**Hand-over note: heart clinic visit**

Their physicians stand for hours beside the X-ray, steering catheters by hand. They want a robotic catheter system: a console to sit at, an electronics rack, and a catheter manipulator on a setup arm that clamps to the operating table.

**At the table**
- Side rail 25 × 10 mm (ISO 19054) or 28.6 × 9.5 mm (United States).
- The manipulator's holding point must reach 600 mm in from the rail at any height, over 400 mm of height.
- Arm and manipulator: 45 kg at most.
- Once placed, it stays put without power, even if nudged sideways with 80 N at the nose.

**The catheter**
- A disposable guide runs inside a disposable sheath. Their hubs weigh up to 0.5 kg each.
- Steering pulleys sit on a 31 × 34 mm grid: four on the guide, two on the sheath. Each needs 0.4 N m and one turn either way.
- Push each hub 100 mm with 60 N, the guide at 25 mm/s and the sheath at 15 mm/s. Roll both ±80°.

**The physician**
- A hand control that pushes back with about 5 N, a keypad, three 23-inch screens and a 15-inch touchscreen (VESA 100).
- The console goes sideways through a 1.0 m door, is under 1.6 m high, and doesn't tip when pushed with 120 N at the top.

**Electronics**
- 19-inch units; 230 V, 1,500 W.
- Rack within 0.75 × 0.9 m and 1.25 m high. That includes an empty housing on top, at most 450 × 650 mm, which keeps the place for a later accessory.

Everything is wiped with disinfectant daily. IEC 60601-1 applies.

We'd sell 20 systems a year. Works cost should stay under €90,000 each, and all new tooling together under €20,000. We are a small medical-equipment workshop, and nothing we print can be longer than 350 mm.

The designer's answer:

**What hangs over the patient**

The arm hangs over a patient from a bar 25 mm high, so I start there. I budget 38 kg: 8.4 for the manipulator, 3.2 for its mount, the rest for arm and clamp. Stretched out, masses times distances come to about 21 kg m about the first upright axis, so 21 × 9.81 = 206 N m.

Should the arm have motors? It is placed once per patient. Motors would add four or more drives, and one of them could run away over the table. I let a hand place it and let spring-applied brakes hold it. They open only while a switch in the handle is held.

Three axes stand upright (swivel, elbow, wrist), so they carry no weight and their brakes resist only pushes. The arch reaches 352 mm. Elbow to wrist is 323 mm along and 174 mm aside, so 367 mm. The wrist arm adds 199 mm. That is 918 mm from the swivel, or 778 mm in from the rail with the link level and 662 mm with it fully raised. The nose lies 520 mm beyond the ball joint. An 80 N nudge there gives the elbow 80 × 1.086 = 87 N m against a 100 N m brake, and the base 80 × 1.438 = 115 N m against 200.

The arch is aluminium tube, 69.85 × 4.76 mm. Stress is low, about 15 MPa, so stiffness decides. Under 206 N m it bends about 0.003 rad, some 4 mm at the nose. A 50.8 mm tube of the same wall would give nearly three times that.

The lift is a 323 mm link from −35° to 56°, so 453 mm of height. A parallel rod keeps the wrist upright. The load is 19.1 × 9.81 × 0.323 = 61 N m at level. A 1,200 N gas spring on a 42.9 mm arm gives 51 N m, and its force rises as it is pressed in. The hand carries the rest. Gas springs leak, so a rod lock holds the lift by itself: 4,400 N × 26.5 mm = 117 N m at its worst end. The switch opens that lock too, so after a leak 19 kg would drop toward the patient. A safe lift is missed until it has a damper too: about 61 × cos 35° / 0.0324 = 1,540 N on the gas spring's arm at the bottom of the lift, with its speed, its stroke and the room for it in the link still to be worked out. The model below lacks this damper, and the stronger disc springs, the deck's lips, the hand control's gaiters, the 23-inch screens' glass, the rack's elbow plugs and the sealed load cells that I name further down, and mustn't be released without them.

At the ball joint the manipulator pulls with about 27 N m. A plain clamp would drop it when someone loosens the lever. So two disc springs press brass pads on the ball with 3,300 N all the time, and the lever only adds to that. The pads touch on a wide ring, so friction of 0.16 is enough to hold 27 N m.

On the rail, a hook and two screwed jaws are 14° wedges. They draw either rail against the bar's face and leave no play. Taking 200 N m across 25 mm, each jaw sees 4 kN, so the jaws are 7075 aluminium.

**Six wires on two carriages**

Guide and sheath move on one line, so two carriages share one pair of miniature rails. Steering motors at the rear, with cables to the hubs, would make the carriages light, but the cables would need tensioning at every position. I put the six motors directly under the plates, each turning a slotted socket in two bearings. They give 0.5 N m. The price is depth: the motors hang 82 mm below the carriages, and the body is 159 mm high.

For insertion I compare a belt with a screw. A belt lets go when the power goes. A Tr8 × 2 screw locks itself as long as friction stays above about 0.09. Pushing 60 N takes 60 × 0.002 / (2π × 0.36) = 0.053 N m, and the geared motor gives 0.1.

Roll turns the whole manipulator on a hollow trunnion through a 20:60 gear pair. With the centre of mass up to 60 mm off the axis, 8.4 × 9.81 × 0.06 = 4.9 N m. The motor gives 2 × 3 = 6 N m before losses, and it has its own brake. The arm's 9 mm cable passes through the trunnion's 12 mm bore. Each carriage has a flat cable that rolls as it moves.

Frame, carriages and housings are machined from 6061, and each housing's bearing seat is cut in one set-up with the face that its brake or the frame bolts to. The shells are another matter. Moulds for bodies this size would use up the €20,000 by themselves, so I print them in nylon and paint them. The 470 mm body gets a seam at 326 mm to fit the printer.

**A console that rolls but doesn't tip**

Screens at 1.4 m on a base short enough for a door want to fall backwards. A push of 120 N at 1.44 m is 173 N m. A welded tube frame would be light, which is wrong here. I use a 19 mm steel plate instead, about 35 kg. About the rear castors it gives 35.5 × 9.81 × 0.167 = 58 N m. I estimate 255 N m for the whole console. Without the plate only 197 would be left against the push's 173, too thin a margin for an estimate.

Columns and masts share one extrusion, so they need one die; the hood over the screens needs a second. The base cover is vacuum formed over one tool. Only the key mat needs a mould. The desk is 25 mm compact laminate with an ABS skin, and its wrist rail is laminate too. MDF would be cheaper and 9 kg lighter, but water gets in wherever its paint is damaged.

For the hand control, a gimbal would carry some of its motors on moving parts. Three arms with parallel bars keep all the motors fixed and the grip level. Steel wire from a 10 mm capstan to a 120 mm sector gives 12:1 without backlash: 0.06 × 12 = 0.72 N m, or 6.7 N at the 108 mm elbow.

**Power, air and stops**

The rack is a welded sheet cabinet with 19-inch rails. Transformer and supplies stand on the floor and the battery is the lowest unit. Screens, receiver, video unit and computers take 865 W, which leaves 635 W for two 24 V supplies rated 480 and 240 W. Both can't run flat out. The safety relay never opens the arm's brakes while the motors are on, which helps.

A stop cuts the drives and leaves the arm locked. The logic supply stays live, so the encoders keep count. Arm and console leads end in round plugs, and pictures travel by fibre. The housing on the lid is rolled aluminium with plastic ends.

**Building and servicing**

The manipulator is built from its roll unit forwards: frame, rails, carriages, screws, board, deck, plates, shells. The arm starts with its base joint, gets the clamp, and then grows outwards. Link stubs slide into their seats and are cross-pinned, so driving out two pins frees the link. The console goes up from its plate. In the rack, the transformer goes in from the back and the 19-inch units from the front.

**Check against the brief**

- **Rails:** both fit within the jaws' 17 mm travel. At full stretch the clamp carries about 206 N m; it and the customer's rail must be proof-tested.
- **Reach and height:** met, 662 mm at the worst height, and 453 mm.
- **Arm mass:** 38 kg estimated, to be weighed.
- **Staying put:** the brakes meet the nudge, with the elbow tightest at 87 of 100 N m. The ball joint rests on dry friction and is to be tested. With the hubs on, the nudge's 80 × 0.52 = 42 N m makes √(42² + 31²) = 52 N m there, so springs and lever together must press with 3,300 × 52 / 27 = 6,400 N. A wet ball could slip while the lever is loose, so holding by the springs alone is missed: that test must also size stronger disc springs, which make the joint stiffer to set. Weight and friction already ask for (27 + 27) / 0.52 = 104 N to lift the nose, so it must also show that one person can still do it.
- **Pulleys:** met, rated 0.45 N m and one turn either way.
- **Hubs of 0.5 kg:** both are in the lift's 19.1 kg. At full stretch they add about 13 N m to the clamp's 206 and 4 N m to the ball joint's 27, which the tests of both must cover.
- **Insertion:** met, 120 mm each, rated 70 N at 30 and 20 mm/s. The carriages share their free rail, so the guide gets its full travel only with the sheath forward.
- **Roll:** ±90° met, but with the arm upright the plates face sideways at the middle of that range, which the clinic must try. If it wants them upward there, the trunnion can be bolted to the mount a quarter turn round, as its four bolts stand in a square. The torque depends on the real centre of mass.
- **Hand control:** 6.7 N at each elbow; the force at the edges of its range is to be tested. It has no brakes.
- **Keypad and screens:** keypad met, and the screens are on VESA 100. The three large ones have glass of 460 × 345 mm, only 22.6 inches, so 23 is missed until glass and bezel open to 468 × 351 mm, within the 498 × 385 mm case. The touchscreen's glass is 305 × 229 mm, the full 15 inches; 264 × 190 mm, with a wider bezel, would give only 12.8.
- **Console:** 0.85 m deep and 1.44 m high, met. Tipping is to be tested.
- **Rack:** 0.66 × 0.80 × 1.13 m with castors swung out and the hatch's key in, but without plugs. With straight plugs in front and back it is 59 + 750 + 121 = 930 mm deep, so 0.9 m is missed until the back gets elbow plugs that stand out 90 mm at most. The housing is 390 × 570 mm, met, but it is glued shut, so it only keeps the place.
- **Power:** not shown, as the ratings add up to 865 + 720 = 1,585 W before losses. The 24 V loads that can run together must be listed and the supplies limited to what is left; then 1,500 W is to be measured.
- **Cooling:** the door's slots give each fan 2,760 mm², under half its opening, so rack temperature is to be tested.
- **Disinfectant:** missed at the open slots in the manipulator's deck. They need lips of silicone sheet that part round the carriages' posts and sockets; more room for them under the deck has to be worked out, and then tried with a wet cloth. The hand control's dome is open round its three arms too, and needs gaiters that leave them free. Elsewhere coated metal, stainless steel and laminate suit it. The clamp jaws and the joystick's cheeks, arms, bars and grip plate are anodised, because bare aluminium would corrode. The two load cells above the deck are still bare, and must be bought anodised and with their gauges sealed.
- **IEC 60601-1:** missed as long as one leak in the gas spring can drop the lift toward the patient; with the damper in, the whole is to be tested.
- **Cost:** not costed. Neither the €90,000 nor the €20,000, which must cover two dies, a forming tool and a mould, is shown before quotes are in. Printed shells, bent sheet and one shared extrusion serve it; a laminate desk costs more than MDF.

One more trade-off: the hand-set joints have no encoders, so the controller doesn't know where the arm stands.

design.py (build123d, millimetres) builds the pieces and their assembly, and ends with product, the parts list, where each made piece names the folder of its shop programs. Part 1 of 7:

FILE: design.py
"""Robotic catheter system: physician's console, electronics rack, and the catheter manipulator on its setup arm."""
import functools
import math
import re

from build123d import *


# ---------------------------------------------------------------- features used throughout
UP, DOWN, RIGHT, LEFT, BACK, FRONT = (0, 0, 1), (0, 0, -1), (1, 0, 0), (-1, 0, 0), (0, 1, 0), (0, -1, 0)
CUT, SIDES = Mode.SUBTRACT, (-1, 1)
PITCH = {2: 0.4, 2.5: 0.45, 3: 0.5, 4: 0.7, 5: 0.8, 6: 1, 8: 1.25, 10: 1.5, 12: 1.75}
CLEAR = {2: 2.4, 2.5: 2.9, 3: 3.4, 4: 4.5, 5: 5.5, 6: 6.6, 8: 9, 10: 11, 12: 13}
CAP_HEAD = {2: 3.8, 2.5: 4.5, 3: 5.5, 4: 7, 5: 8.5, 6: 10, 8: 13, 10: 16, 12: 18}
KEY_SIZE = {2: 1.5, 2.5: 2, 3: 2.5, 4: 3, 5: 4, 6: 5, 8: 6, 10: 8, 12: 10}
CLINCH = {3: (4.2, 6.3, 1.5), 4: (5.4, 7.9, 2), 5: (6.4, 8.7, 2), 6: (8.7, 11, 4)}  # self-clinching nuts: hole, body, height
GAUGE_16, GAUGE_14, GAUGE_13, GAUGE_11, PLATE_5, PLATE_6, PLATE_10, PLATE_13, PLATE_19 = 1.52, 1.9, 2.28, 3.04, 4.76, 6.35, 9.53, 12.7, 19.05
PRESS, SLIP, RUN = 0.04, 0.02, 0.06  # fits, on the diameter
LEAD = 0.5  # lead-in chamfer
ALU, HARD_ALU, ALU_SHEET, EXTRUSION = "aluminium 6061-T6", "aluminium 7075-T6", "aluminium 5052-H32", "aluminium 6063-T6"
STEEL, ALLOY_STEEL, SHEET, STAINLESS, STAINLESS_SHEET = "mild steel S235", "alloy steel 42CrMo4", "steel DC01", "stainless steel 303", "stainless steel 304"


def polar(radius, angle):
    return radius * math.cos(math.radians(angle)), radius * math.sin(math.radians(angle))


def turned(x, y, angle):
    return tuple(a + b for a, b in zip(polar(x, angle), polar(y, angle + 90)))


def ring(radius, count, first=0):
    return [polar(radius, first + 360 * k / count) for k in range(count)]


def four(x, y):
    return [(a * x, b * y) for a in SIDES for b in SIDES]


def level(spots, z):
    return [(x, y, z) for x, y in spots]


def facing(point, way):
    """A place at that point whose z axis points that way."""
    return Plane(origin=point, z_dir=way).location


def mirrored(half, axis=0):
    """A whole outline from its half on the positive side."""
    return [*half, *(tuple(-v if k == axis else v for k, v in enumerate(c)) for c in half[::-1] if c[axis])]


def path(corners):
    """The closed wire through corners (x, y) or (x, y, radius)."""
    ends = []
    for before, corner, after in zip([corners[-1], *corners], corners, [*corners[1:], corners[0]]):
        p = Vector(corner[:2])
        u, v = (Vector(before[:2]) - p).normalized(), (Vector(after[:2]) - p).normalized()
        radius, half = corner[2] if len(corner) > 2 else 0, math.radians(u.get_angle(v)) / 2
        ends.append((p + u * (radius / math.tan(half)), p + (u + v).normalized() * (radius / math.sin(half) - radius), p + v * (radius / math.tan(half))) if radius else (p, None, p))
    edges = []
    for (start, middle, end), (following, _, _) in zip(ends, [*ends[1:], ends[0]]):
        if middle is not None:
            edges.append(Edge.make_three_point_arc(start, middle, end))
        if (following - end).length > 1e-6:
            edges.append(Edge.make_line(end, following))
    return Wire(edges)


def shifted(corners, by, closed=True):
    """The outline moved to its left (inward, if it runs anticlockwise), with its radii."""
    out = []
    for k, corner in enumerate(corners):
        p, before, after = Vector(corner[:2]), Vector(corners[k - 1][:2]), Vector(corners[(k + 1) % len(corners)][:2])
        u, v = (p - before).normalized(), (after - p).normalized()
        if not closed:
            u, v = v if k == 0 else u, u if k == len(corners) - 1 else v
        q = p + Vector(-u.Y - v.Y, u.X + v.X) * (by / (1 + u.dot(v)))
        radius = corner[2] if len(corner) > 2 else 0
        out.append((q.X, q.Y, max(radius - math.copysign(1, u.cross(v).Z) * by, 0) if radius else 0))
    return out


class Contour(BaseSketchObject):
    """A polygon with rounded corners."""

    def __init__(self, corners, mode=Mode.ADD):
        face = Face(path(corners))
        super().__init__(face if face.normal_at().Z > 0 else -face, mode=mode)


class Strip(Contour):
    """The section of bent sheet about its middle line."""

    def __init__(self, points, thickness, radius, mode=Mode.ADD):
        middle = [points[0], *((*p, radius + thickness / 2) for p in points[1:-1]), points[-1]]
        super().__init__(shifted(middle, thickness / 2, False) + shifted(middle, -thickness / 2, False)[::-1], mode)


class ArcSlot(BaseSketchObject):
    """A round-ended slot along a circle about the origin."""

    def __init__(self, radius, start, end, width, mode=Mode.ADD):
        rim = [Edge.make_three_point_arc(*(polar(radius + s * width / 2, a) for a in (start, (start + end) / 2, end))) for s in SIDES]
        tips = [Edge.make_three_point_arc(polar(radius - width / 2, a), Vector(polar(radius, a)) + Vector(polar(width / 2, a + 90 * s)), polar(radius + width / 2, a)) for a,
              s in zip((start, end), SIDES)]
        face = Face(Wire(rim + tips))
        super().__init__(face if face.normal_at().Z > 0 else -face, mode=mode)


def turn(profile, mode=Mode.ADD):
    """Revolves the profile (radius, z) about the z axis."""
    with BuildSketch(Plane.XZ) as section:
        Contour(profile)
    revolve(section.sketch, Axis.Z, mode=mode)


def pad(corners, z0, z1, mode=Mode.ADD):
    """Extrudes the outline from z0 to z1."""
    with BuildSketch(Plane.XY.offset(z0)) as outline:
        Contour(corners)
    extrude(outline.sketch, z1 - z0, mode=mode)


def slab(x0, x1, y0, y1, z0, z1, radius=0, mode=Mode.ADD):
    pad([(x0, y0, radius), (x1, y0, radius), (x1, y1, radius), (x0, y1, radius)], z0, z1, mode)


def boss(spots, way, d, height):
    with Locations(*(facing(spot, way) for spot in spots)):
        Cylinder(d / 2, height, align=(Align.CENTER, Align.CENTER, Align.MIN))


def sink(spots, way, profile):
    """Cuts a hole of that profile (radius, depth) at each spot of a face that looks that way."""
    tool = Solid.revolve(Face(Wire.make_polygon([(0, 0, -profile[0][1]), *((r, 0, -depth) for r, depth in profile)])), 360, Axis.Z)
    with Locations(*(facing(spot, way) for spot in spots)):
        add(tool, mode=CUT)


def drill(spots, way, d, depth, lead=0, over=0):
    sink(spots, way, [*([(d / 2 + lead, 0), (d / 2, lead)] if lead else [(d / 2, -over)]), (d / 2, depth), (0, depth)])


def blind(spots, way, d, depth):
    """A hole that ends in the drill's point."""
    sink(spots, way, [(d / 2, 0), (d / 2, depth), (0, depth + 0.3 * d)])


def tap(spots, way, d, depth):
    """A blind thread, with its core hole."""
    core, deep = (d - PITCH[d]) / 2, depth + 2 * PITCH[d]
    sink(spots, way, [(d / 2, 0), (d / 2, depth), (core, depth), (core, deep), (0, deep + 0.6 * core)])


def counterbore(spots, way, screw, depth, head_depth, over=0):
    head = CAP_HEAD[screw] / 2 + 0.5
    sink(spots, way, [(head, -over), (head, head_depth), (CLEAR[screw] / 2, head_depth), (CLEAR[screw] / 2, depth), (0, depth)])


def countersink(spots, way, screw, depth, over=0):
    head, shank = 1.12 * screw, CLEAR[screw] / 2
    sink(spots, way, [*([(head, -over)] if over else []), (head, 0), (shank, head - shank), (shank, depth), (0, depth)])


def tray(width, length, thickness, height, flanges="LRFB"):
    """A sheet on z = 0, from the origin, with edges bent up: left, right, front, back."""
    zone, gap = 2 * thickness, thickness + 0.3
    low, high = [zone * ("L" in flanges), zone * ("F" in flanges)], [width - zone * ("R" in flanges), length - zone * ("B" in flanges)]
    slab(low[0], high[0], low[1], high[1], 0, thickness)
    edges = {"F": ((0, 0), BACK, RIGHT, width, "LR"), "R": ((width, 0), LEFT, BACK, length, "FB"), "B": ((width, length), FRONT, LEFT, width, "RL"), "L": ((0, length), RIGHT, FRONT, length, "BF")}
    for corner, inward, along, span, neighbours in (edges[name] for name in flanges):
        start, end = (name in flanges for name in neighbours)
        plane = Plane(origin=corner, x_dir=inward, z_dir=along)
        with BuildSketch(plane.offset(zone * start)) as bend:
            Strip([(zone, thickness / 2), (thickness / 2, thickness / 2), (thickness / 2, zone + thickness)], thickness, thickness)
        extrude(bend.sketch, span - zone * (start + end))
        with BuildSketch(plane.offset(gap * start)) as leg:
            Contour([(0, zone + thickness), (thickness, zone + thickness), (thickness, height), (0, height)])
        extrude(leg.sketch, span - gap * (start + end))


def involute_wheel(module, teeth, backlash):
    """The outline of a spur wheel with 20 degree teeth, one of them on the x axis."""
    pitch, pressure = module * teeth / 2, math.radians(20)
    base, root, tip = pitch * math.cos(pressure), pitch - 1.25 * module, pitch + module

    def half(radius):
        roll = math.acos(min(base / radius, 1))
        return math.degrees((math.pi * module / 2 - backlash) / (2 * pitch) + math.tan(pressure) - pressure - math.tan(roll) + roll)

    start, edges = max(base, root), []
    for k in range(teeth):
        middle, step = 360 * k / teeth, 360 / teeth
        for side in SIDES:
            edges.append(Edge.make_three_point_arc(*(polar(r, middle + side * half(r)) for r in (start, (2 * start + tip) / 3, tip))))
            if start > root:
                edges.append(Edge.make_line(polar(root, middle + side * half(start)), polar(start, middle + side * half(start))))
        edges.append(Edge.make_three_point_arc(*(polar(tip, middle + s * half(tip)) for s in (-1, 0, 1))))
        edges.append(Edge.make_three_point_arc(*(polar(root, middle + a) for a in (half(start), step / 2, step - half(start)))))
    return Face(Wire(edges))


# ---------------------------------------------------------------- standard parts
@functools.cache
def make_screw(size):
    """A screw by its standard and size, such as ISO4762 M4x12."""
    kind, d, length = re.fullmatch(r"(\w+) M?([\d.]+)x([\d.]+)", size).groups()
    r, length = float(d) / 2, float(length)
    head = CAP_HEAD.get(2 * r, 0) / 2
    point = [(0, -length), (0.15 * r, -length), (r, 1.6 * r - length)] if kind == "TAPPING" else [(0, -length), (0.77 * r, -length), (r, 0.24 * r - length)]
    top = {"ISO4762": [(r, 0), (head, 0), (head, 1.8 * r), (head - 0.18 * r, 2 * r), (0, 2 * r)],
           "ISO7380": [(r, 0), (1.9 * r, 0), (1.9 * r, 0.17 * r), (1.6 * r, 0.6 * r), (0.8 * r, 1.1 * r), (0, 1.1 * r)],
           "ISO10642": [(r, -1.24 * r), (2.24 * r, 0), (0, 0)],
           "TAPPING": [(r, 0), (1.9 * r, 0), (1.9 * r, 0.9 * r), (1.25 * r, 1.66 * r), (0, 1.66 * r)],
           "ISO4026": [(r, 0), (0, 0)]}[kind]
    with BuildPart() as screw:
        turn(point + top)
        with BuildSketch(Plane.XY.offset(top[-1][1])):
            RegularPolygon(KEY_SIZE[2 * r] / 2 if kind == "ISO4762" else 0.55 * r, 6, major_radius=False)
        extrude(amount=-0.7 * r, mode=CUT)
    return screw.part


@functools.cache
def make_pin(d, length):
    with BuildPart() as pin:
        turn([(0, 0), (0.4 * d, 0), (d / 2, 0.1 * d), (d / 2, length - 0.1 * d), (0.4 * d, length), (0, length)])
    return pin.part


@functools.cache
def make_ring(inside, outside, width):
    """A washer, spacer, bush or bearing ring, standing on z = 0."""
    with BuildPart() as part:
        with BuildSketch():
            Circle(outside / 2)
            Circle(inside / 2, mode=CUT)
        extrude(amount=width)
    return part.part


def make_bearing_inner(bore, outside, width):
    return make_ring(bore, bore + 0.31 * (outside - bore), width)


def make_bearing_outer(bore, outside, width):
    return make_ring(bore + 0.31 * (outside - bore) + 0.1, outside, width)


@functools.cache
def make_nut(d, flats, height):
    with BuildPart() as nut:
        with BuildSketch():
            RegularPolygon(flats / 2, 6, major_radius=False)
            Circle(d / 2, mode=CUT)
        extrude(amount=height)
    return nut.part


@functools.cache
def make_clinch_nut(d):
    """Stands on the sheet at z = 0, with its shank in the hole."""
    shank, body, height = CLINCH[d]
    with BuildPart() as nut:
        turn([(d / 2, -0.9), (shank / 2, -0.9), (shank / 2, 0), (body / 2, 0), (body / 2, height), (d / 2, height)])
    return nut.part


@functools.cache
def make_standoff(d, flats, length, stud):
    """Hexagon standoff on z = 0, with a stud below and a thread above."""
    with BuildPart() as standoff:
        with BuildSketch():
            RegularPolygon(flats / 2, 6, major_radius=False)
        extrude(amount=length)
        boss([(0, 0, 0)], DOWN, d, stud)
        drill([(0, 0, length)], UP, d, 2 * d)
    return standoff.part


@functools.cache
def make_shoulder_screw(d, length, thread, thread_length):
    """The shoulder seats on z = 0."""
    with BuildPart() as screw:
        turn([(0, -thread_length), (thread / 2, -thread_length), (thread / 2, 0), (d / 2 - SLIP, 0), (d / 2 - SLIP, length), (0.8 * d, length), (0.8 * d, length + 0.65 * d), (0, length + 0.65 * d)])
        with BuildSketch(Plane.XY.offset(length + 0.65 * d)):
            RegularPolygon(d / 4, 6, major_radius=False)
        extrude(amount=-0.4 * d, mode=CUT)
    return screw.part


@functools.cache
def make_e_clip(groove, outside, thickness):
    with BuildPart() as clip:
        with BuildSketch():
            Circle(outside / 2)
            Circle(groove / 2, mode=CUT)
            Contour([(0, -0.42 * groove), (outside, -0.42 * groove), (outside, 0.42 * groove), (0, 0.42 * groove)], mode=CUT)
        extrude(amount=thickness)
    return clip.part


@functools.cache
def make_key(width, length):
    """Parallel key, DIN 6885 A, along z, its seat on x = 0."""
    with BuildPart() as key:
        with BuildSketch(Plane.YZ):
            SlotOverall(length, width, rotation=90)
        extrude(amount=width)
    return key.part


@functools.cache
def make_motor_case(d, length, pilot, circle, screw, shaft):
    """Geared or plain DC motor with its encoder; the mounting face is z = 0."""
    with BuildPart() as case:
        turn([(0, -length), (d / 2 - 1, -length), (d / 2 - 1, 10 - length), (d / 2, 10 - length), (d / 2, 0), (pilot / 2 - SLIP, 0), (pilot / 2 - SLIP, 2), (0, 2)])
        drill([(0, 0, 2)], UP, shaft + RUN, 14)
        drill([(0, s * circle / 2, 0) for s in SIDES], UP, screw, 2 * screw)
    return case.part


@functools.cache
def make_motor_shaft(d, length):
    with BuildPart() as shaft:
        turn([(0, -11.9), (d / 2, -11.9), (d / 2, length - 0.3), (d / 2 - 0.3, length), (0, length)])
        slab(d / 2 - 0.5, d, -d, d, 3, length, mode=CUT)
    return shaft.part


CASTOR_HEIGHT, CASTOR_WHEEL, CASTOR_TRAIL, CASTOR_STEM = 128, 100, 36, 25
CASTOR_AXLE = (CASTOR_TRAIL, 0, CASTOR_WHEEL / 2 - CASTOR_HEIGHT)


def make_castor_head():
    with BuildPart() as head:
        turn([(0, -10), (8.5, -10), (8.5, -8), (6, -8), (6, -5), (25, -5), (25, 0, 2.5), (6, 0), (6, CASTOR_STEM - 1), (5, CASTOR_STEM), (0, CASTOR_STEM)])
    return head.part


def make_castor_fork(pedal):
    with BuildPart() as fork:
        with BuildSketch(Plane.XZ):
            Contour([(-20, -5.1), (22, -5.1), (CASTOR_TRAIL + 21, CASTOR_AXLE[2] - 13, 11), (CASTOR_TRAIL - 9, CASTOR_AXLE[2] - 13, 11)])
        extrude(amount=20.5, both=True)
        slab(-30, 70, -18, 18, -100, -7.8, mode=CUT)
        boss([(0, 0, -7.8)], UP, 50, 2.7)
        boss([(CASTOR_TRAIL, -18, CASTOR_AXLE[2])], BACK, 8, 36)
        drill([(0, 0, 0)], UP, 12.1, 9)
        if pedal:
            with BuildSketch(Plane.XZ):
                Strip([(18, -20), (70, -20), (80, -30), (98, -30)], 3, 4)
            extrude(amount=18, both=True)
    return fork.part


def make_castor_wheel():
    with BuildPart() as wheel:
        turn([(4.1, -17.8), (10, -17.8), (10, -11), (37, -13), (37, 13), (10, 11), (10, 17.8), (4.1, 17.8)])
    return wheel.part


def make_castor_tyre():
    with BuildPart() as tyre:
        turn([(37, -16), (CASTOR_WHEEL / 2, -16, 7), (CASTOR_WHEEL / 2, 16, 7), (37, 16)])
    return tyre.part


@functools.cache
def make_panel_part(flange, proud, thread, depth, mouth, square=False):
    """A socket, button or lock for one round panel hole; the panel's face is z = 0."""
    with BuildPart() as part:
        turn([(0, -depth), (thread / 2, -depth), (thread / 2, 0), (flange / 2, 0), (flange / 2, 2.5), (0.4 * flange, 3.5), (0.4 * flange, proud), (0, proud)])
        if square:
            slab(-flange / 2, flange / 2, -flange / 2, flange / 2, 0, 2.5, 2)
            slab(-mouth / 2, mouth / 2, -0.4 * mouth, 0.4 * mouth, proud - 9, proud, mode=CUT)
        elif mouth:
            drill([(0, 0, proud)], UP, mouth, 9)
            boss([(0, 0, proud - 9)], UP, 0.7 * mouth, 4)
    return part.part


@functools.cache
def make_grommet(panel):
    """For a 20 mm hole in a panel whose face is z = 0."""
    with BuildPart() as grommet:
        turn([(7.5, 2), (12.5, 2, 0.8), (12.5, 0), (10, 0), (10, -panel), (12.5, -panel), (12.5, -panel - 2, 0.8), (7.5, -panel - 2)])
    return grommet.part


def make_foot():
    with BuildPart() as foot:
        turn([(0, 0), (5, 0), (4.2, -3), (0, -3)])
    return foot.part


@functools.cache
def make_button_body(square=False):
    """Collar and threaded body of a 22 mm panel button; the panel's face is z = 0."""
    with BuildPart() as body:
        turn([(0, -34), (11, -34), (11, 0), (14.75, 0), (14.75, 7, 1.2), (9.2, 7), (9.2, -1), (0, -1)])
        if square:
            slab(-16, 16, -16, 16, 0, 7, 3)
            drill([(0, 0, 7)], UP, 18.4, 7)
    return body.part


@functools.cache
def make_button_head(d, rise):
    with BuildPart() as head:
        turn([(0, -1), (9.1, -1), (9.1, 7.5), (d / 2, 7.5), (d / 2, rise, 0.4 * (rise - 7.5)), (0, rise)])
    return head.part


def thread(d, start, end, pitch=None, male=False):
    return {"male": male, "d": d, "pitch": pitch or PITCH[d], "from": list(start), "to": list(end)}


# ================================================================ setup arm
HOUSING_D, HOUSING_TOP, HOUSING_END, HOUSING_BOTTOM, HOUSING_FLAT = 128, -13, -105, -119, 58
SLEEVE_D, SLEEVE_WALL, SLEEVE_LENGTH, BASE_CAP_LENGTH = 120.65, 3.2, 158, 35
SLEEVE_BORE = SLEEVE_D - 2 * SLEEVE_WALL
SLEEVE_SCREWS, SLEEVE_SCREW_INSET = (60, 180, 300), 7
BASE_BEARING, BASE_BEARING_TOP = (35, 72, 17), -30
BASE_SPACER = BASE_BEARING_TOP - HOUSING_BOTTOM - 2 * BASE_BEARING[2]
BASE_BRAKE = dict(d=100, length=60, bore=25, hub=44, recess=60, circle=86, screw=6, count=4, key=8, key_length=40)
BASE_STOP_RADIUS, STOP_PIN, BASE_SWING = 45, 6, 135
FLANGE_D, FLANGE_THICK, FLANGE_BOLTS = 120, 12, ring(45.5, 4, 45)
GLANDS, GLAND_THREAD, GLAND_LENGTH = [polar(20, 100), polar(20, 280)], 16, 62
TUBE_D, TUBE_WALL, ARCH_RISE, ARCH_RADIUS, ARCH_REACH, SPIGOT_LENGTH = 69.85, 4.76, 90, 250, 352, 36
SPIGOT_D, ARCH_BORE, ARCH_HEIGHT, ARCH_PIN_INSET = 60.9, 61, ARCH_RISE + ARCH_RADIUS, 18  # the tube's ends are bored after bending
CLIP_ANGLES = (46, 88)
JOINT_D, JOINT_LENGTH, JOINT_CAVITY, JOINT_FACE, JOINT_CAP_LENGTH = 102, 80, 88, 55, 26
JOINT_BEARING, JOINT_BEARING_TOP = (25, 52, 15), -11
JOINT_WEB = JOINT_BEARING_TOP - 2 * JOINT_BEARING[2]
JOINT_BRAKE = dict(d=82, length=40, bore=20, hub=32, recess=44, circle=70, screw=5, count=4, key=6, key_length=30)
BRAKE_PILOT, ROTOR_DOWEL = 3, (22, 0)
JOINT_CAP_SCREWS, ROTOR_BOLTS, JOINT_STOP_RADIUS = ring(47.5, 3, 0), four(17, 12), 40
ELBOW_SWING, WRIST_SWING, WRIST_MIDDLE, BRAKE_LEAD_Z = 119, 90, 335, -70
PIVOT_D, PIVOT_DROP, PIVOT_SEAT, LUG_SEAT = 25, 22, 22, 17
TURRET_TOP, LUG_INNER, LUG_OUTER, LUG_WIDTH, TURRET_LID_SCREWS = 23, 52.5, 71, 45, [(-27, 0), (27, 0)]
LINK_SIDE, LINK_LENGTH, LINK_NEAR, LINK_FAR, LINK_THICK, LINK_COVER, LINK_WALL, LINK_FLOOR = 72, 323, 60, 42, 46, 12, 6, 4
LINK_SCREWS = [(x, s * y) for x, y in ((36, 52), (181, 44), (356, 15)) for s in SIDES]
LINK_DOWEL, SPRING_PIN, SPRING_EYE = (-52, 0), 10, 18  # the dowel and the gas spring's pin locate the cover
LINK_PORTS, LINK_PORT_D = (150, 285), 14  # cable ways
PIVOT_BUSH, LINK_BOSS_D, LINK_BOSS_TOP = dict(bore=25, d=28, length=11.5, flange=35, lip=1), 40, -33.5
BUSH_SEAT, CRANK_LOW, CRANK_HIGH = PIVOT_BUSH["length"] - PIVOT_BUSH["lip"], LINK_BOSS_TOP + PIVOT_BUSH["lip"] + 0.1, -LINK_COVER - PIVOT_BUSH["lip"] - 0.1
LIFT_LOW, LIFT_HIGH = -35, 56
LIFT_MIDDLE = (LIFT_LOW + LIFT_HIGH) / 2
LEVEL_CRANK, SPRING_CRANK, SPRING_ANCHOR, SPRING_PLANE, CRANK_STEP, CRANK_PIN_Z, CRANK_HALF = 28, 43, (245, -14), -27, -19.7, -26, 9
LOCK_ANCHOR, LOCK_PLANE, LOCK_PIN = (190, 5), -31.5, 8  # the gas spring carries the weight, and a rod lock on the crank's other arm holds the lift
LIFT_STOP_AT = (-42, 0)  # a boss in the link, which one arm of the elbow's crank meets at each end of the lift
LIFT_STOP_RADIUS = -LIFT_STOP_AT[0] * math.cos(math.radians(LIFT_HIGH - LIFT_MIDDLE)) - CRANK_HALF - 0.02
WRIST_SIDE = LINK_SIDE + LINK_THICK + 1 + JOINT_FACE
WRIST_DISC, WRIST_ARM_D, WRIST_ARM_FLAT, WRIST_ARM_TAIL, WRIST_ARM_NOSE, WRIST_BORE = 15, 44, 15, 54, 140, 16
BALL_D, BALL_NECK, BALL_REACH, BALL_SEAT_DEPTH, BALL_PRESS = 46, 22, 199, 30, 0.06
WRIST_SLOT = (84, 36, 12)  # middle, length and width of the way by which the cable leaves the wrist arm and passes the ball
BALL_STOP_D, BALL_STOP_LENGTH, BALL_STOP_TIP, BALL_STOP_ANGLE = 8, 16, 27, 201  # a pin in the ball meets the wall of the pad's recess, so that the cable can't be wound up
BALL_STOP_WAY = (*polar(1, BALL_STOP_ANGLE), 0)
# The table clamp is hung on a rail of 25 x 10 (ISO 19054) or 28.6 x 9.5 (United States). Its hook and its two jaws are wedges, which draw the rail against the bar's face
NECK_END, BAR_BACK, BAR_FRONT, BAR_HALF, BAR_TOP, BAR_BOTTOM = 105, 140, 160, 120, -42, -100
NECK_BOLTS, NECK_DOWELS, NECK_DOWEL, NECK_DOWEL_SEAT = [(y, z) for y in (-16, 16) for z in (-54, -90)], [(0, -54), (0, -90)], 10, 12
WEDGE_ROOT, WEDGE_DEPTH, WEDGE_ANGLE, HOOK_ROOT, JAW_ROOT = BAR_BACK + 8.8, 9, 14, -50, -84
WEDGE_MOUTH = WEDGE_ROOT + WEDGE_DEPTH * math.tan(math.radians(WEDGE_ANGLE))
JAW_AT, JAW_HALF, JAW_LEG, JAW_TOP, JAW_FLOOR, JAW_BOTTOM, JAW_TRAVEL = (128, 90), 21, NECK_END + 10, -55, -105, -119, (-2, 15)
JAW_STOP_Y, JAW_STOP_Z, JAW_STOP_D, JAW_PIN, CLAMP_SCREW_LENGTH = 13, -82, 8, (5.5, 6), 42


def spring_length(lift):
    return math.dist(polar(SPRING_CRANK, -90 - lift + LIFT_MIDDLE), SPRING_ANCHOR)


def lock_length(lift):
    return math.dist(polar(SPRING_CRANK, 90 - lift + LIFT_MIDDLE), LOCK_ANCHOR)


def brake_spots(brake):
    return ring(brake["circle"] / 2, brake["count"], 45)


def stop_groove(z, radius, middle, swing):
    with BuildSketch(Plane.XY.offset(z)) as groove:
        ArcSlot(radius, middle - swing + math.degrees(0.5 / radius), middle + swing - math.degrees(0.5 / radius), STOP_PIN + 1)
    extrude(groove.sketch, -4, mode=CUT)


def key_place(brake):
    return Pos(brake["bore"] / 2 - 0.55 * brake["key"], 0, -brake["length"] / 2)


def keyway(brake, z):
    with BuildSketch(Plane.YZ.offset(brake["bore"] / 2)) as seat:
        with Locations((0, z)):
            SlotOverall(brake["key_length"], brake["key"], rotation=90)
    extrude(seat.sketch, -0.55 * brake["key"], mode=CUT)


def make_brake_body(brake):
    """Spring-applied friction brake behind a flat gear stage, which holds at any angle; its mounting face is z = 0."""
    with BuildPart() as body:
        turn([(brake["recess"] / 2, 0), (brake["d"] / 2, 0), (brake["d"] / 2, -brake["length"]), (brake["hub"] / 2 + 0.1, -brake["length"]), (brake["hub"] / 2 + 0.1, -2), (brake["recess"] / 2, -2)])
        drill(level(brake_spots(brake), 0), UP, CLEAR[brake["screw"]], brake["length"])
    return body.part


def make_brake_hub(brake):
    with BuildPart() as hub:
        boss([(0, 0, 0)], DOWN, brake["hub"], brake["length"] + 0.5)
        drill([(0, 0, 0)], UP, brake["bore"], brake["length"] + 0.5)
        slab(0, brake["bore"] / 2 + 0.45 * brake["key"] + 0.2, -brake["key"] / 2, brake["key"] / 2, -brake["length"] - 1, 0, mode=CUT)
    return hub.part


def base_housing_blank():
    top, seat, pilot, rim = HOUSING_D / 2, BASE_BEARING[1] / 2, (BASE_BRAKE["d"] + RUN) / 2, HOUSING_BOTTOM - BRAKE_PILOT
    turn([(54, HOUSING_TOP), (top - 2, HOUSING_TOP), (top, HOUSING_TOP - 2), (top, HOUSING_END + 1), (top - 1, HOUSING_END), (SLEEVE_BORE / 2 - 0.1, HOUSING_END),
          (SLEEVE_BORE / 2 - 0.1, rim + 1), (SLEEVE_BORE / 2 - 1.1, rim), (pilot + LEAD, rim), (pilot, rim + LEAD), (pilot, HOUSING_BOTTOM),
          (seat + LEAD, HOUSING_BOTTOM), (seat, HOUSING_BOTTOM + LEAD), (seat, BASE_BEARING_TOP), (31, BASE_BEARING_TOP), (31, -25), (54, -25)])


def radial(radius, z):
    return [((*polar(radius, a), z), (*polar(1, a), 0)) for a in SLEEVE_SCREWS]


def make_base_housing():
    with BuildPart() as housing:
        base_housing_blank()
        slab(HOUSING_FLAT, HOUSING_D, -40, 40, HOUSING_END, 0, mode=CUT)
        tap([(HOUSING_FLAT, y, z) for y, z in NECK_BOLTS], RIGHT, 8, 16.5)
        blind([(HOUSING_FLAT, y, z) for y, z in NECK_DOWELS], RIGHT, NECK_DOWEL + SLIP, NECK_DOWEL_SEAT + 1)
        tap(level(brake_spots(BASE_BRAKE), HOUSING_BOTTOM), DOWN, BASE_BRAKE["screw"], 12)
        stop_groove(-25, BASE_STOP_RADIUS, 0, BASE_SWING)
        for spot, way in radial(SLEEVE_BORE / 2 - 0.1, HOUSING_END - SLEEVE_SCREW_INSET):
            tap([spot], way, 3, 8)
    return housing.part


def base_sleeve_blank():
    bore = SLEEVE_BORE / 2
    turn([(bore + LEAD, -SLEEVE_LENGTH), (SLEEVE_D / 2, -SLEEVE_LENGTH), (SLEEVE_D / 2, 0), (bore + LEAD, 0), (bore, -LEAD), (bore, LEAD - SLEEVE_LENGTH)])


def make_base_sleeve():
    with BuildPart() as sleeve:
        base_sleeve_blank()
        for z in (-SLEEVE_SCREW_INSET, SLEEVE_SCREW_INSET - SLEEVE_LENGTH):
            for spot, way in radial(SLEEVE_D / 2, z):
                countersink([spot], way, 3, 5)
    return sleeve.part


def base_cap_blank():
    spigot = SLEEVE_BORE / 2 - 0.1
    turn([(0, -BASE_CAP_LENGTH), (42, -BASE_CAP_LENGTH, 4), (SLEEVE_D / 2, -4, 8), (SLEEVE_D / 2, 0), (spigot, 0), (spigot, 13), (spigot - 1, 14), (48, 14), (48, -12),
          (36, 6 - BASE_CAP_LENGTH), (0, 6 - BASE_CAP_LENGTH)])


def make_base_cap():
    with BuildPart() as cap:
        base_cap_blank()
        drill(level(GLANDS, -BASE_CAP_LENGTH), DOWN, GLAND_THREAD, 6)
        for spot, way in radial(SLEEVE_BORE / 2 - 0.1, SLEEVE_SCREW_INSET):
            drill([spot], way, 3, 10)
    return cap.part


def make_gland():
    with BuildPart() as gland:
        ribs = [(r - k * 0.25, 16 + 6.5 * k + dz) for k in range(7) for r, dz in ((7, 0), (7, 2.5), (9.5, 2.5), (9.5, 6.5))]
        turn([(4.7, -8), (GLAND_THREAD / 2, -8), (GLAND_THREAD / 2, 0), (9, 0), (9, 16), *ribs, (6, GLAND_LENGTH), (4.7, GLAND_LENGTH)])
        add(make_nut(GLAND_THREAD, 20, 12))
    return gland.part


def base_shaft_blank():
    seat, end, tip = BASE_BEARING[0] / 2, BASE_BRAKE["bore"] / 2 - SLIP / 2, HOUSING_BOTTOM - BASE_BRAKE["length"] + 1
    turn([(0, -8), (15 - SLIP - LEAD, -8), (15 - SLIP, -8 - LEAD), (15 - SLIP, -FLANGE_THICK), (52.5, -FLANGE_THICK), (52.5, -24), (22, -24), (22, BASE_BEARING_TOP), (seat, BASE_BEARING_TOP),
          (seat, HOUSING_BOTTOM + 1 + LEAD), (seat - LEAD, HOUSING_BOTTOM + 1), (end, HOUSING_BOTTOM + 1), (end, tip + LEAD), (end - LEAD, tip), (0, tip)])
    tap([(0, 0, tip)], DOWN, 10, 22)


def make_base_shaft():
    with BuildPart() as shaft:
        base_shaft_blank()
        drill(level(FLANGE_BOLTS, -FLANGE_THICK), UP, 8, 12)
        drill([(BASE_STOP_RADIUS, 0, -FLANGE_THICK)], UP, STOP_PIN - SLIP, 12)
        keyway(BASE_BRAKE, HOUSING_BOTTOM - BASE_BRAKE["length"] / 2)
    return shaft.part


def make_inner_spacer():
    with BuildPart() as spacer:
        bore = BASE_BEARING[0] / 2 + 0.1
        turn([(bore + LEAD, 0), (21.5, 0), (21.5, BASE_SPACER), (bore + LEAD, BASE_SPACER), (bore, BASE_SPACER - LEAD), (bore, LEAD)])
    return spacer.part


def make_outer_spacer():
    with BuildPart() as spacer:
        skin = BASE_BEARING[1] / 2 - 0.1
        turn([(31.5, 0), (skin - LEAD, 0), (skin, LEAD), (skin, BASE_SPACER - LEAD), (skin - LEAD, BASE_SPACER), (31.5, BASE_SPACER)])
    return spacer.part


def arch_flange_blank():
    turn([(15 + LEAD, -FLANGE_THICK), (FLANGE_D / 2, -FLANGE_THICK), (FLANGE_D / 2, 0, 4), (SPIGOT_D / 2, 0), (SPIGOT_D / 2, SPIGOT_LENGTH - 1), (SPIGOT_D / 2 - 1, SPIGOT_LENGTH),
          (22, SPIGOT_LENGTH), (22, 0), (15, 0), (15, LEAD - FLANGE_THICK)])


def make_arch_flange():
    with BuildPart() as flange:
        arch_flange_blank()
        counterbore(level(FLANGE_BOLTS, 0), UP, 8, FLANGE_THICK, 7)
        drill([(TUBE_D / 2, 0, ARCH_PIN_INSET)], RIGHT, 6, TUBE_D)
    return flange.part


def make_arch():
    with BuildPart() as arch:
        with BuildLine(Plane.XZ):
            FilletPolyline((0, 0), (0, ARCH_HEIGHT), (ARCH_REACH - JOINT_FACE, ARCH_HEIGHT), radius=ARCH_RADIUS)
        with BuildSketch():
            Circle(TUBE_D / 2)
            Circle(TUBE_D / 2 - TUBE_WALL, mode=CUT)
        sweep()
        drill([(0, 0, 0)], DOWN, ARCH_BORE, SPIGOT_LENGTH + 1)
        drill([(ARCH_REACH - JOINT_FACE, 0, ARCH_HEIGHT)], RIGHT, ARCH_BORE, SPIGOT_LENGTH + 1)
        drill([(TUBE_D / 2, 0, ARCH_PIN_INSET)], RIGHT, 6, TUBE_D)
        drill([(ARCH_REACH - JOINT_FACE - ARCH_PIN_INSET, 0, ARCH_HEIGHT + TUBE_D / 2)], UP, 6, TUBE_D)
    return arch.part


def make_cable_clip():
    """Bridge for two cables, glued to the outside of the arch's bend; x points away from the bend's centre."""
    with BuildPart() as clip:
        with BuildSketch():
            Contour([(-9, -17), (14, -17, 8), (14, 17, 8), (-9, 17)])
            Contour([(-9, -10.5), (11, -10.5, 5), (11, 10.5, 5), (-9, 10.5)], mode=CUT)
        extrude(amount=7, both=True)
        with Locations(Location((-ARCH_RADIUS - TUBE_D / 2, 0, 0), (90, 0, 0))):
            Torus(ARCH_RADIUS, TUBE_D / 2 + 0.02, rotation=(0, 0, 90), mode=CUT)
    return clip.part


def joint_housing(boss_half, groove_middle, swing):
    """The barrel that elbow and wrist share, with a flat boss toward -x."""
    with BuildSketch() as outline:
        Circle(JOINT_D / 2)
        Contour([(0, -boss_half), (0, boss_half), (-JOINT_FACE, boss_half, 3), (-JOINT_FACE, -boss_half, 3)])
        fillet([v for v in outline.vertices() if abs(math.hypot(v.X, v.Y) - JOINT_D / 2) < 0.01 and v.X < 0 and abs(abs(v.Y) - boss_half) < 0.01], 8.5)
    extrude(outline.sketch, -JOINT_LENGTH)
    drill([(0, 0, 0)], UP, 58, 8)
    drill([(0, 0, -JOINT_LENGTH)], DOWN, JOINT_CAVITY, JOINT_LENGTH + JOINT_WEB - BRAKE_PILOT, LEAD)
    drill([(0, 0, JOINT_WEB - BRAKE_PILOT)], DOWN, JOINT_BRAKE["d"] + RUN, BRAKE_PILOT)
    drill([(0, 0, JOINT_WEB)], DOWN, JOINT_BEARING[1], 2 * JOINT_BEARING[2])
    drill([(0, 0, 0)], UP, 44, 20)
    tap(level(brake_spots(JOINT_BRAKE), JOINT_WEB), DOWN, JOINT_BRAKE["screw"], 11.5)
    tap(level(JOINT_CAP_SCREWS, -JOINT_LENGTH), DOWN, 3, 7)
    stop_groove(0, JOINT_STOP_RADIUS, groove_middle, swing)
    drill([(0, -JOINT_D / 2, BRAKE_LEAD_Z)], FRONT, 7, 10)


def make_elbow_housing():
    with BuildPart() as housing:
        joint_housing(38, 0, ELBOW_SWING)
        boss([(-JOINT_FACE, 0, -JOINT_LENGTH / 2)], LEFT, SPIGOT_D, SPIGOT_LENGTH)
        drill([(-JOINT_FACE - SPIGOT_LENGTH, 0, -JOINT_LENGTH / 2)], LEFT, 44, SPIGOT_LENGTH)
        drill([(-JOINT_FACE - ARCH_PIN_INSET, 0, 0)], UP, 6, JOINT_LENGTH)
    return housing.part


def make_wrist_housing():
    with BuildPart() as housing:
        joint_housing(27, WRIST_MIDDLE, WRIST_SWING)
        drill([(-JOINT_FACE, 0, -PIVOT_DROP)], LEFT, PIVOT_D, PIVOT_SEAT, LEAD)
        drill([(8 - JOINT_FACE, 34, -PIVOT_DROP)], BACK, 6, 68)
    return housing.part


def joint_cap_blank():
    spigot = JOINT_CAVITY / 2 - 0.1
    turn([(0, -JOINT_CAP_LENGTH), (38, -JOINT_CAP_LENGTH, 5), (JOINT_D / 2, -3), (JOINT_D / 2, 0), (spigot, 0), (spigot, 2.5), (spigot - LEAD, 3), (42, 3), (42, -8),
          (35, 4 - JOINT_CAP_LENGTH), (0, 4 - JOINT_CAP_LENGTH)])


def make_joint_cap():
    with BuildPart() as cap:
        joint_cap_blank()
        counterbore(level(JOINT_CAP_SCREWS, -JOINT_CAP_LENGTH), DOWN, 3, JOINT_CAP_LENGTH, JOINT_CAP_LENGTH - 5)
    return cap.part


def joint_shaft_blank():
    seat, end, tip = JOINT_BEARING[0] / 2, JOINT_BRAKE["bore"] / 2 - SLIP / 2, JOINT_WEB - JOINT_BRAKE["length"] + 1
    turn([(0, 4), (10 - SLIP - LEAD, 4), (10 - SLIP, 4 - LEAD), (10 - SLIP, 1), (28, 1), (28, -7), (16, -7), (16, JOINT_BEARING_TOP), (seat, JOINT_BEARING_TOP),
          (seat, JOINT_WEB + 1 + LEAD), (seat - LEAD, JOINT_WEB + 1), (end, JOINT_WEB + 1), (end, tip + LEAD), (end - LEAD, tip), (0, tip)])
    tap([(0, 0, tip)], DOWN, 8, 17)


def make_joint_shaft():
    with BuildPart() as shaft:
        joint_shaft_blank()
        drill(level(ROTOR_BOLTS, 1), UP, 5, 8)
        drill([(*ROTOR_DOWEL, 1)], UP, 6 - SLIP, 8)
        keyway(JOINT_BRAKE, JOINT_WEB - JOINT_BRAKE["length"] / 2)
    return shaft.part


def make_turret():
    """Turns on the elbow and carries the link's pivot on a lug toward -y."""
    with BuildPart() as turret:
        with BuildSketch(Plane.XY.offset(1)) as outline:
            Circle(JOINT_D / 2)
            Contour([(-LUG_WIDTH / 2, 0), (-LUG_WIDTH / 2, -LUG_OUTER, 4), (LUG_WIDTH / 2, -LUG_OUTER, 4), (LUG_WIDTH / 2, 0)])
            fillet([v for v in outline.vertices() if abs(abs(v.X) - LUG_WIDTH / 2) < 0.01 and v.Y > 10 - LUG_OUTER], 20)
        extrude(amount=TURRET_TOP - 1)
        turn([(36, TURRET_TOP), (JOINT_D / 2, 14), (2 * LUG_OUTER, 14), (2 * LUG_OUTER, TURRET_TOP)], CUT)
        half = [(LUG_WIDTH / 2, -LUG_OUTER, 4), (LUG_WIDTH / 2, -LUG_INNER - 5.5, 0), (13, -LUG_INNER, 0)]  # bevelled, to pass the elbow's boss at the ends of the swing
        pad(half + [(-x, y, r) for x, y, r in reversed(half)], -PIVOT_DROP - 22, 1)
        drill([(0, 0, 1)], DOWN, 20, 4, LEAD)
        counterbore(level(ROTOR_BOLTS, TURRET_TOP), UP, 5, TURRET_TOP, 9)
        tap(level(TURRET_LID_SCREWS, TURRET_TOP), UP, 3, 7)
        blind([(0, -JOINT_STOP_RADIUS, 1)], DOWN, STOP_PIN - SLIP, 8.5)
        blind([(*ROTOR_DOWEL, 1)], DOWN, 6 + SLIP, 9)
        drill([(0, -LUG_OUTER, -PIVOT_DROP)], FRONT, PIVOT_D, LUG_SEAT, LEAD)
        drill([(LUG_WIDTH / 2, -(LUG_INNER + LUG_OUTER) / 2, -PIVOT_DROP)], RIGHT, 6, LUG_WIDTH)
    return turret.part


def make_turret_lid():
    with BuildPart() as lid:
        with BuildSketch():
            Circle(35.5)
            with Locations(*TURRET_LID_SCREWS):
                Circle(CLEAR[3] / 2, mode=CUT)
        extrude(amount=GAUGE_16)
    return lid.part


def link_outline(inset):
    """Round ends about both pivots, joined by straight flanks."""
    slope = math.degrees(math.asin((LINK_NEAR - LINK_FAR) / LINK_LENGTH))
    near = [polar(LINK_NEAR - inset, a) for a in (90 - slope, 180, 270 + slope)]
    far = [Vector(LINK_LENGTH, 0) + Vector(polar(LINK_FAR - inset, a)) for a in (slope - 90, 0, 90 - slope)]
    return Face(Wire([Edge.make_three_point_arc(*near), Edge.make_line(near[2], far[0]), Edge.make_three_point_arc(*far), Edge.make_line(far[2], near[0])]))


def make_link():
    pivots, floor, wall = [(0, 0), (LINK_LENGTH, 0)], LINK_FLOOR - LINK_THICK, link_outline(LINK_WALL)
    with BuildPart() as link:
        with BuildSketch(Plane.XY.offset(-LINK_THICK)):
            add(link_outline(0))
        extrude(amount=LINK_THICK - LINK_COVER)
        fillet(link.edges().group_by(Axis.Z)[0], 5)
        with BuildSketch(Plane.XY.offset(floor)) as room:
            add(wall)
            with Locations(*LINK_SCREWS):
                Circle(5, mode=CUT)
            with Locations(LIFT_STOP_AT):
                Circle(LIFT_STOP_RADIUS, mode=CUT)
            on_boss = lambda v: min(math.dist((v.X, v.Y), spot) for spot in LINK_SCREWS) < 5.01 or math.dist((v.X, v.Y), LIFT_STOP_AT) < LIFT_STOP_RADIUS + 0.01
            fillet([v for v in room.vertices() if on_boss(v) and wall.outer_wire().distance_to((v.X, v.Y, 0)) < 0.01], 4.2)
        extrude(amount=LINK_THICK, mode=CUT)
        boss(level(pivots, floor), UP, LINK_BOSS_D, LINK_BOSS_TOP - floor)
        slab(LIFT_STOP_AT[0], 0, -LINK_BOSS_D / 2, LINK_BOSS_D / 2, floor, LINK_BOSS_TOP)
        drill(level(pivots, LINK_BOSS_TOP), UP, PIVOT_BUSH["d"], BUSH_SEAT, LEAD)
        drill([(LINK_LENGTH, 0, LINK_BOSS_TOP)], UP, PIVOT_D + 1, LINK_THICK)
        boss([(*SPRING_ANCHOR, floor)], UP, 20, SPRING_PLANE - 5.2 - floor)
        blind([(*SPRING_ANCHOR, SPRING_PLANE - 5.2)], UP, SPRING_PIN - SLIP, 9.5)
        boss([(*LOCK_ANCHOR, floor)], UP, 16, LOCK_PLANE - 4.2 - floor)
        drill([(*LOCK_ANCHOR, LOCK_PLANE - 4.2)], UP, LOCK_PIN - SLIP, 8.5)
        blind([(*LINK_DOWEL, -LINK_COVER)], UP, 5 - SLIP, 8)
        tap(level(LINK_SCREWS, -LINK_COVER), UP, 4, 9)
        drill([(x, -LINK_NEAR, SPRING_PLANE) for x in LINK_PORTS], FRONT, LINK_PORT_D, LINK_NEAR - 28)
    return link.part


def make_link_cover():
    pivots = [(0, 0), (LINK_LENGTH, 0)]
    with BuildPart() as cover:
        with BuildSketch():
            add(link_outline(0))
        extrude(amount=-LINK_COVER)
        fillet(cover.edges().group_by(Axis.Z)[-1], 6)
        with BuildSketch(Plane.XY.offset(-LINK_COVER)):
            Contour([(45, -38, 9), (175, -32, 9), (175, 8, 9), (45, 8, 9)])
        extrude(amount=8, mode=CUT)
        drill(level(pivots, -LINK_COVER), DOWN, PIVOT_BUSH["d"], BUSH_SEAT, LEAD)
        drill([(0, 0, 0)], UP, PIVOT_D + 1, LINK_COVER)
        blind([(*SPRING_ANCHOR, -LINK_COVER)], DOWN, SPRING_PIN + SLIP, 7)
        blind([(*LOCK_ANCHOR, -LINK_COVER)], DOWN, LOCK_PIN + 0.1, 7)
        with BuildSketch(Plane.XY.offset(-LINK_COVER)):  # the dowel's slot points at the spring's pin, so that both go in
            with Locations(LINK_DOWEL):
                SlotOverall(8, 5 + SLIP, rotation=math.degrees(math.atan2(SPRING_ANCHOR[1] - LINK_DOWEL[1], SPRING_ANCHOR[0] - LINK_DOWEL[0])))
        extrude(amount=6, mode=CUT)
        counterbore(level(LINK_SCREWS, 0), UP, 4, LINK_COVER, 7)
    return cover.part


def make_pivot_bush():
    """The flange's back is z = 0, and the sleeve points to -z."""
    bore, d, flange, lip = (PIVOT_BUSH[size] for size in ("bore", "d", "flange", "lip"))
    with BuildPart() as bush:
        turn([(bore / 2, -BUSH_SEAT), (d / 2, -BUSH_SEAT), (d / 2, 0), (flange / 2, 0), (flange / 2, lip), (bore / 2, lip)])
    return bush.part


# Each stub slides into its seat as far as the floor, and a spring pin holds it; with the pin driven out, the link comes off and its cover is free
ELBOW_STUB = (LINK_BOSS_TOP - BUSH_SEAT + 0.5, LINK_SIDE - LUG_OUTER + LUG_SEAT)
WRIST_STUB = (-LINK_THICK - 1 - PIVOT_SEAT, BUSH_SEAT - LINK_COVER - 0.5)
ELBOW_STUB_PIN, WRIST_STUB_PIN, STUB_D = LINK_SIDE - (LUG_INNER + LUG_OUTER) / 2, -LINK_THICK - 9, PIVOT_D - 2 * SLIP


def stub_blank(low, high):
    r = STUB_D / 2
    turn([(0, low), (r - LEAD, low), (r, low + LEAD), (r, high - LEAD), (r - LEAD, high), (0, high)])


def make_stub(ends, pin):
    with BuildPart() as stub:
        stub_blank(*ends)
        drill([(PIVOT_D, 0, CRANK_PIN_Z)], RIGHT, 6, 2 * PIVOT_D)
        drill([(*polar(PIVOT_D, -LIFT_MIDDLE), pin)], (*polar(1, -LIFT_MIDDLE), 0), 6, 2 * PIVOT_D)
    return stub.part


def crank_hub():
    """Fills the room between the flanges of the link's bushes."""
    boss([(0, 0, CRANK_LOW)], UP, 28.6, CRANK_HIGH - CRANK_LOW)
    drill([(0, 0, CRANK_HIGH)], UP, PIVOT_D, LINK_THICK)
    drill([(0, LEVEL_CRANK, CRANK_STEP)], UP, 6 - SLIP, LINK_THICK)
    drill([(20, 0, CRANK_PIN_Z)], RIGHT, 6, 40)


def make_elbow_crank():
    """One arm toward -y for the gas spring, one toward +y for the levelling rod and the lock."""
    tip, half = SPRING_CRANK + CRANK_HALF, CRANK_HALF
    with BuildPart() as lever:
        pad(mirrored([(half, -tip, half - 1), (half, -18, 6), (13, -6)]), SPRING_PLANE + 3.2, CRANK_HIGH)
        pad(mirrored([(half, tip, half - 1), (half, 21, 6), (17, 6)]), LOCK_PLANE + 3.2, CRANK_STEP)
        boss([(0, 0, CRANK_LOW)], UP, 36, CRANK_STEP - CRANK_LOW)
        crank_hub()
        drill([(0, side * SPRING_CRANK, CRANK_HIGH) for side in SIDES], UP, 8, LINK_THICK)
    return lever.part


def make_wrist_crank():
    with BuildPart() as lever:
        pad(mirrored([(18, -18, 17), (18, 10, 18), (6, LEVEL_CRANK + 7, 6)]), CRANK_LOW, CRANK_STEP)
        crank_hub()
    return lever.part


def make_levelling_rod():
    with BuildPart() as rod:
        with BuildSketch():
            Contour([(0, -4), (40, -4, 20), (60, -8, 20), (LINK_LENGTH - 60, -8, 20), (LINK_LENGTH - 40, -4, 20), (LINK_LENGTH, -4),
                     (LINK_LENGTH, 4), (LINK_LENGTH - 40, 4, 20), (LINK_LENGTH - 60, 8, 20), (60, 8, 20), (40, 4, 20), (0, 4)])
            with Locations((0, 0), (LINK_LENGTH, 0)):
                Circle(7)
                Circle(3 + RUN / 4, mode=CUT)
        extrude(amount=PLATE_6)
    return rod.part


SPRING_TUBE, SPRING_ROD, SPRING_PISTON, OVERTRAVEL = 180, 10, 12, 4
SPRING_STROKE, SPRING_GLAND = spring_length(LIFT_HIGH) - spring_length(LIFT_LOW), SPRING_TUBE - 15
LOCK_STROKE, LOCK_TUBE, LOCK_ROD, LOCK_FLOOR = lock_length(LIFT_LOW) - lock_length(LIFT_HIGH), 128, 9.5, 16


def make_gas_spring_tube():
    """Along z from its eye on the link's anchor pin."""
    floor = SPRING_GLAND - SPRING_PISTON - SPRING_STROKE - 2 * OVERTRAVEL
    with BuildPart() as tube:
        turn([(0, 12), (14, 12, 3), (14, SPRING_TUBE, 3), (SPRING_ROD / 2 + 0.05, SPRING_TUBE), (SPRING_ROD / 2 + 0.05, SPRING_GLAND), (12, SPRING_GLAND), (12, floor), (0, floor)])
        slab(-7, 7, -5, 5, 0, 13)
        boss([(0, -5, 0)], BACK, SPRING_EYE, 10)
        drill([(0, 5, 0)], BACK, SPRING_PIN + 0.1, 10)
        drill([(0, 14, 22)], BACK, 6, 3)  # fill valve
    return tube.part


def rod_eye(radius, start, eye):
    """A rod along z that necks down to a flat eye."""
    turn([(0, start), (radius, start), (radius, eye - 29), (3, eye - 28), (3, eye - 6), (0, eye - 6)])
    boss([(0, -3, eye)], BACK, SPRING_EYE, 6)
    drill([(0, 3, eye)], BACK, SPRING_PIN + 0.1, 6)


def make_gas_spring_rod():
    piston = SPRING_GLAND - OVERTRAVEL - SPRING_PISTON
    with BuildPart() as rod:
        rod_eye(SPRING_ROD / 2, piston, spring_length(LIFT_HIGH))
        boss([(0, 0, piston)], UP, 23.9, SPRING_PISTON)
    return rod.part

def make_lift_lock_tube():
    """Two wrap springs in it grip the rod until the solenoid at its side unwinds them. Along z from its eye."""
    with BuildPart() as tube:
        turn([(0, 12), (9.5, 12, 2), (9.5, LOCK_TUBE, 2), (0, LOCK_TUBE)])
        slab(-6, 6, -4, 4, 0, 13)
        boss([(0, -4, 0)], BACK, 16, 8)
        boss([(-18, 0, 15)], UP, 18, 40)
        slab(-18, 0, -5, 5, 18, 52)
        slab(-14, 0, -2, 2, 52, 96)  # release lever
        drill([(0, 4, 0)], BACK, LOCK_PIN + 0.1, 8)
        drill([(0, 0, LOCK_TUBE)], UP, LOCK_ROD + 0.06, LOCK_TUBE - LOCK_FLOOR)
    return tube.part


def make_lift_lock_rod():
    with BuildPart() as rod:
        rod_eye(LOCK_ROD / 2, LOCK_FLOOR + OVERTRAVEL, lock_length(LIFT_HIGH))
    return rod.part


def wrist_disc_blank():
    turn([(10 + LEAD, 1), (JOINT_D / 2, 1), (JOINT_D / 2, 7), (JOINT_D / 2 - 9, 1 + WRIST_DISC), (10, 1 + WRIST_DISC), (10, 1 + LEAD)])


def make_wrist_disc():
    with BuildPart() as disc:
        wrist_disc_blank()
        drill(level(ROTOR_BOLTS, 1), DOWN, CLEAR[5], WRIST_DISC)
        blind([(-JOINT_STOP_RADIUS, 0, 1)], DOWN, STOP_PIN - SLIP, 8.5)
        drill([(*ROTOR_DOWEL, 1)], DOWN, 6 + SLIP, WRIST_DISC)
    return disc.part


def wrist_arm_blank():
    r = WRIST_ARM_D / 2
    turn([(WRIST_BORE / 2 + 5, -WRIST_ARM_TAIL), (r, -WRIST_ARM_TAIL, 5), (r, WRIST_ARM_NOSE, 5), (BALL_NECK / 2 + LEAD, WRIST_ARM_NOSE), (BALL_NECK / 2, WRIST_ARM_NOSE - LEAD),
          (BALL_NECK / 2, WRIST_ARM_NOSE - BALL_SEAT_DEPTH),
          (WRIST_BORE / 2, WRIST_ARM_NOSE - BALL_SEAT_DEPTH), (WRIST_BORE / 2, 26 - WRIST_ARM_TAIL), (WRIST_BORE / 2 + 5, 21 - WRIST_ARM_TAIL)])


def make_wrist_arm():
    """Along z toward the ball, with x upright."""
    with BuildPart() as arm:
        wrist_arm_blank()
        slab(-WRIST_ARM_D, -WRIST_ARM_FLAT, -WRIST_ARM_D, WRIST_ARM_D, -WRIST_ARM_TAIL, JOINT_D / 2 + 1, mode=CUT)
        counterbore([(WRIST_ARM_D / 2, y, z) for z, y in ROTOR_BOLTS], RIGHT, 5, WRIST_ARM_D, 10)
        drill([(-WRIST_ARM_FLAT, 0, -ROTOR_DOWEL[0])], LEFT, 6 + SLIP, 5.5)
        with BuildSketch(Plane.XZ):
            with Locations((0, WRIST_SLOT[0])):
                SlotOverall(*WRIST_SLOT[1:], rotation=90)
        extrude(amount=WRIST_ARM_D, mode=CUT)
    return arm.part


def ball_stud_blank():
    r, neck, shank, root = BALL_D / 2, BALL_NECK / 2, (BALL_NECK + BALL_PRESS) / 2, WRIST_ARM_NOSE - BALL_SEAT_DEPTH - BALL_REACH
    Sphere(r)
    turn([(0, 0), (0, root), (neck - LEAD, root), (shank, root + LEAD), (shank, 0)])
    slab(-r, r, -r, r, r - 2, r, mode=CUT)


def make_ball_stud():
    """The ball's centre is the origin."""
    with BuildPart() as stud:
        ball_stud_blank()
        blind([Vector(BALL_STOP_WAY) * (BALL_D / 2)], BALL_STOP_WAY, BALL_STOP_D - SLIP, BALL_D / 2 - BALL_STOP_TIP + BALL_STOP_LENGTH + 0.5)
    return stud.part


def make_o_ring(bore, cord):
    with BuildPart() as seal:
        Torus((bore + cord) / 2, cord / 2)
    return seal.part
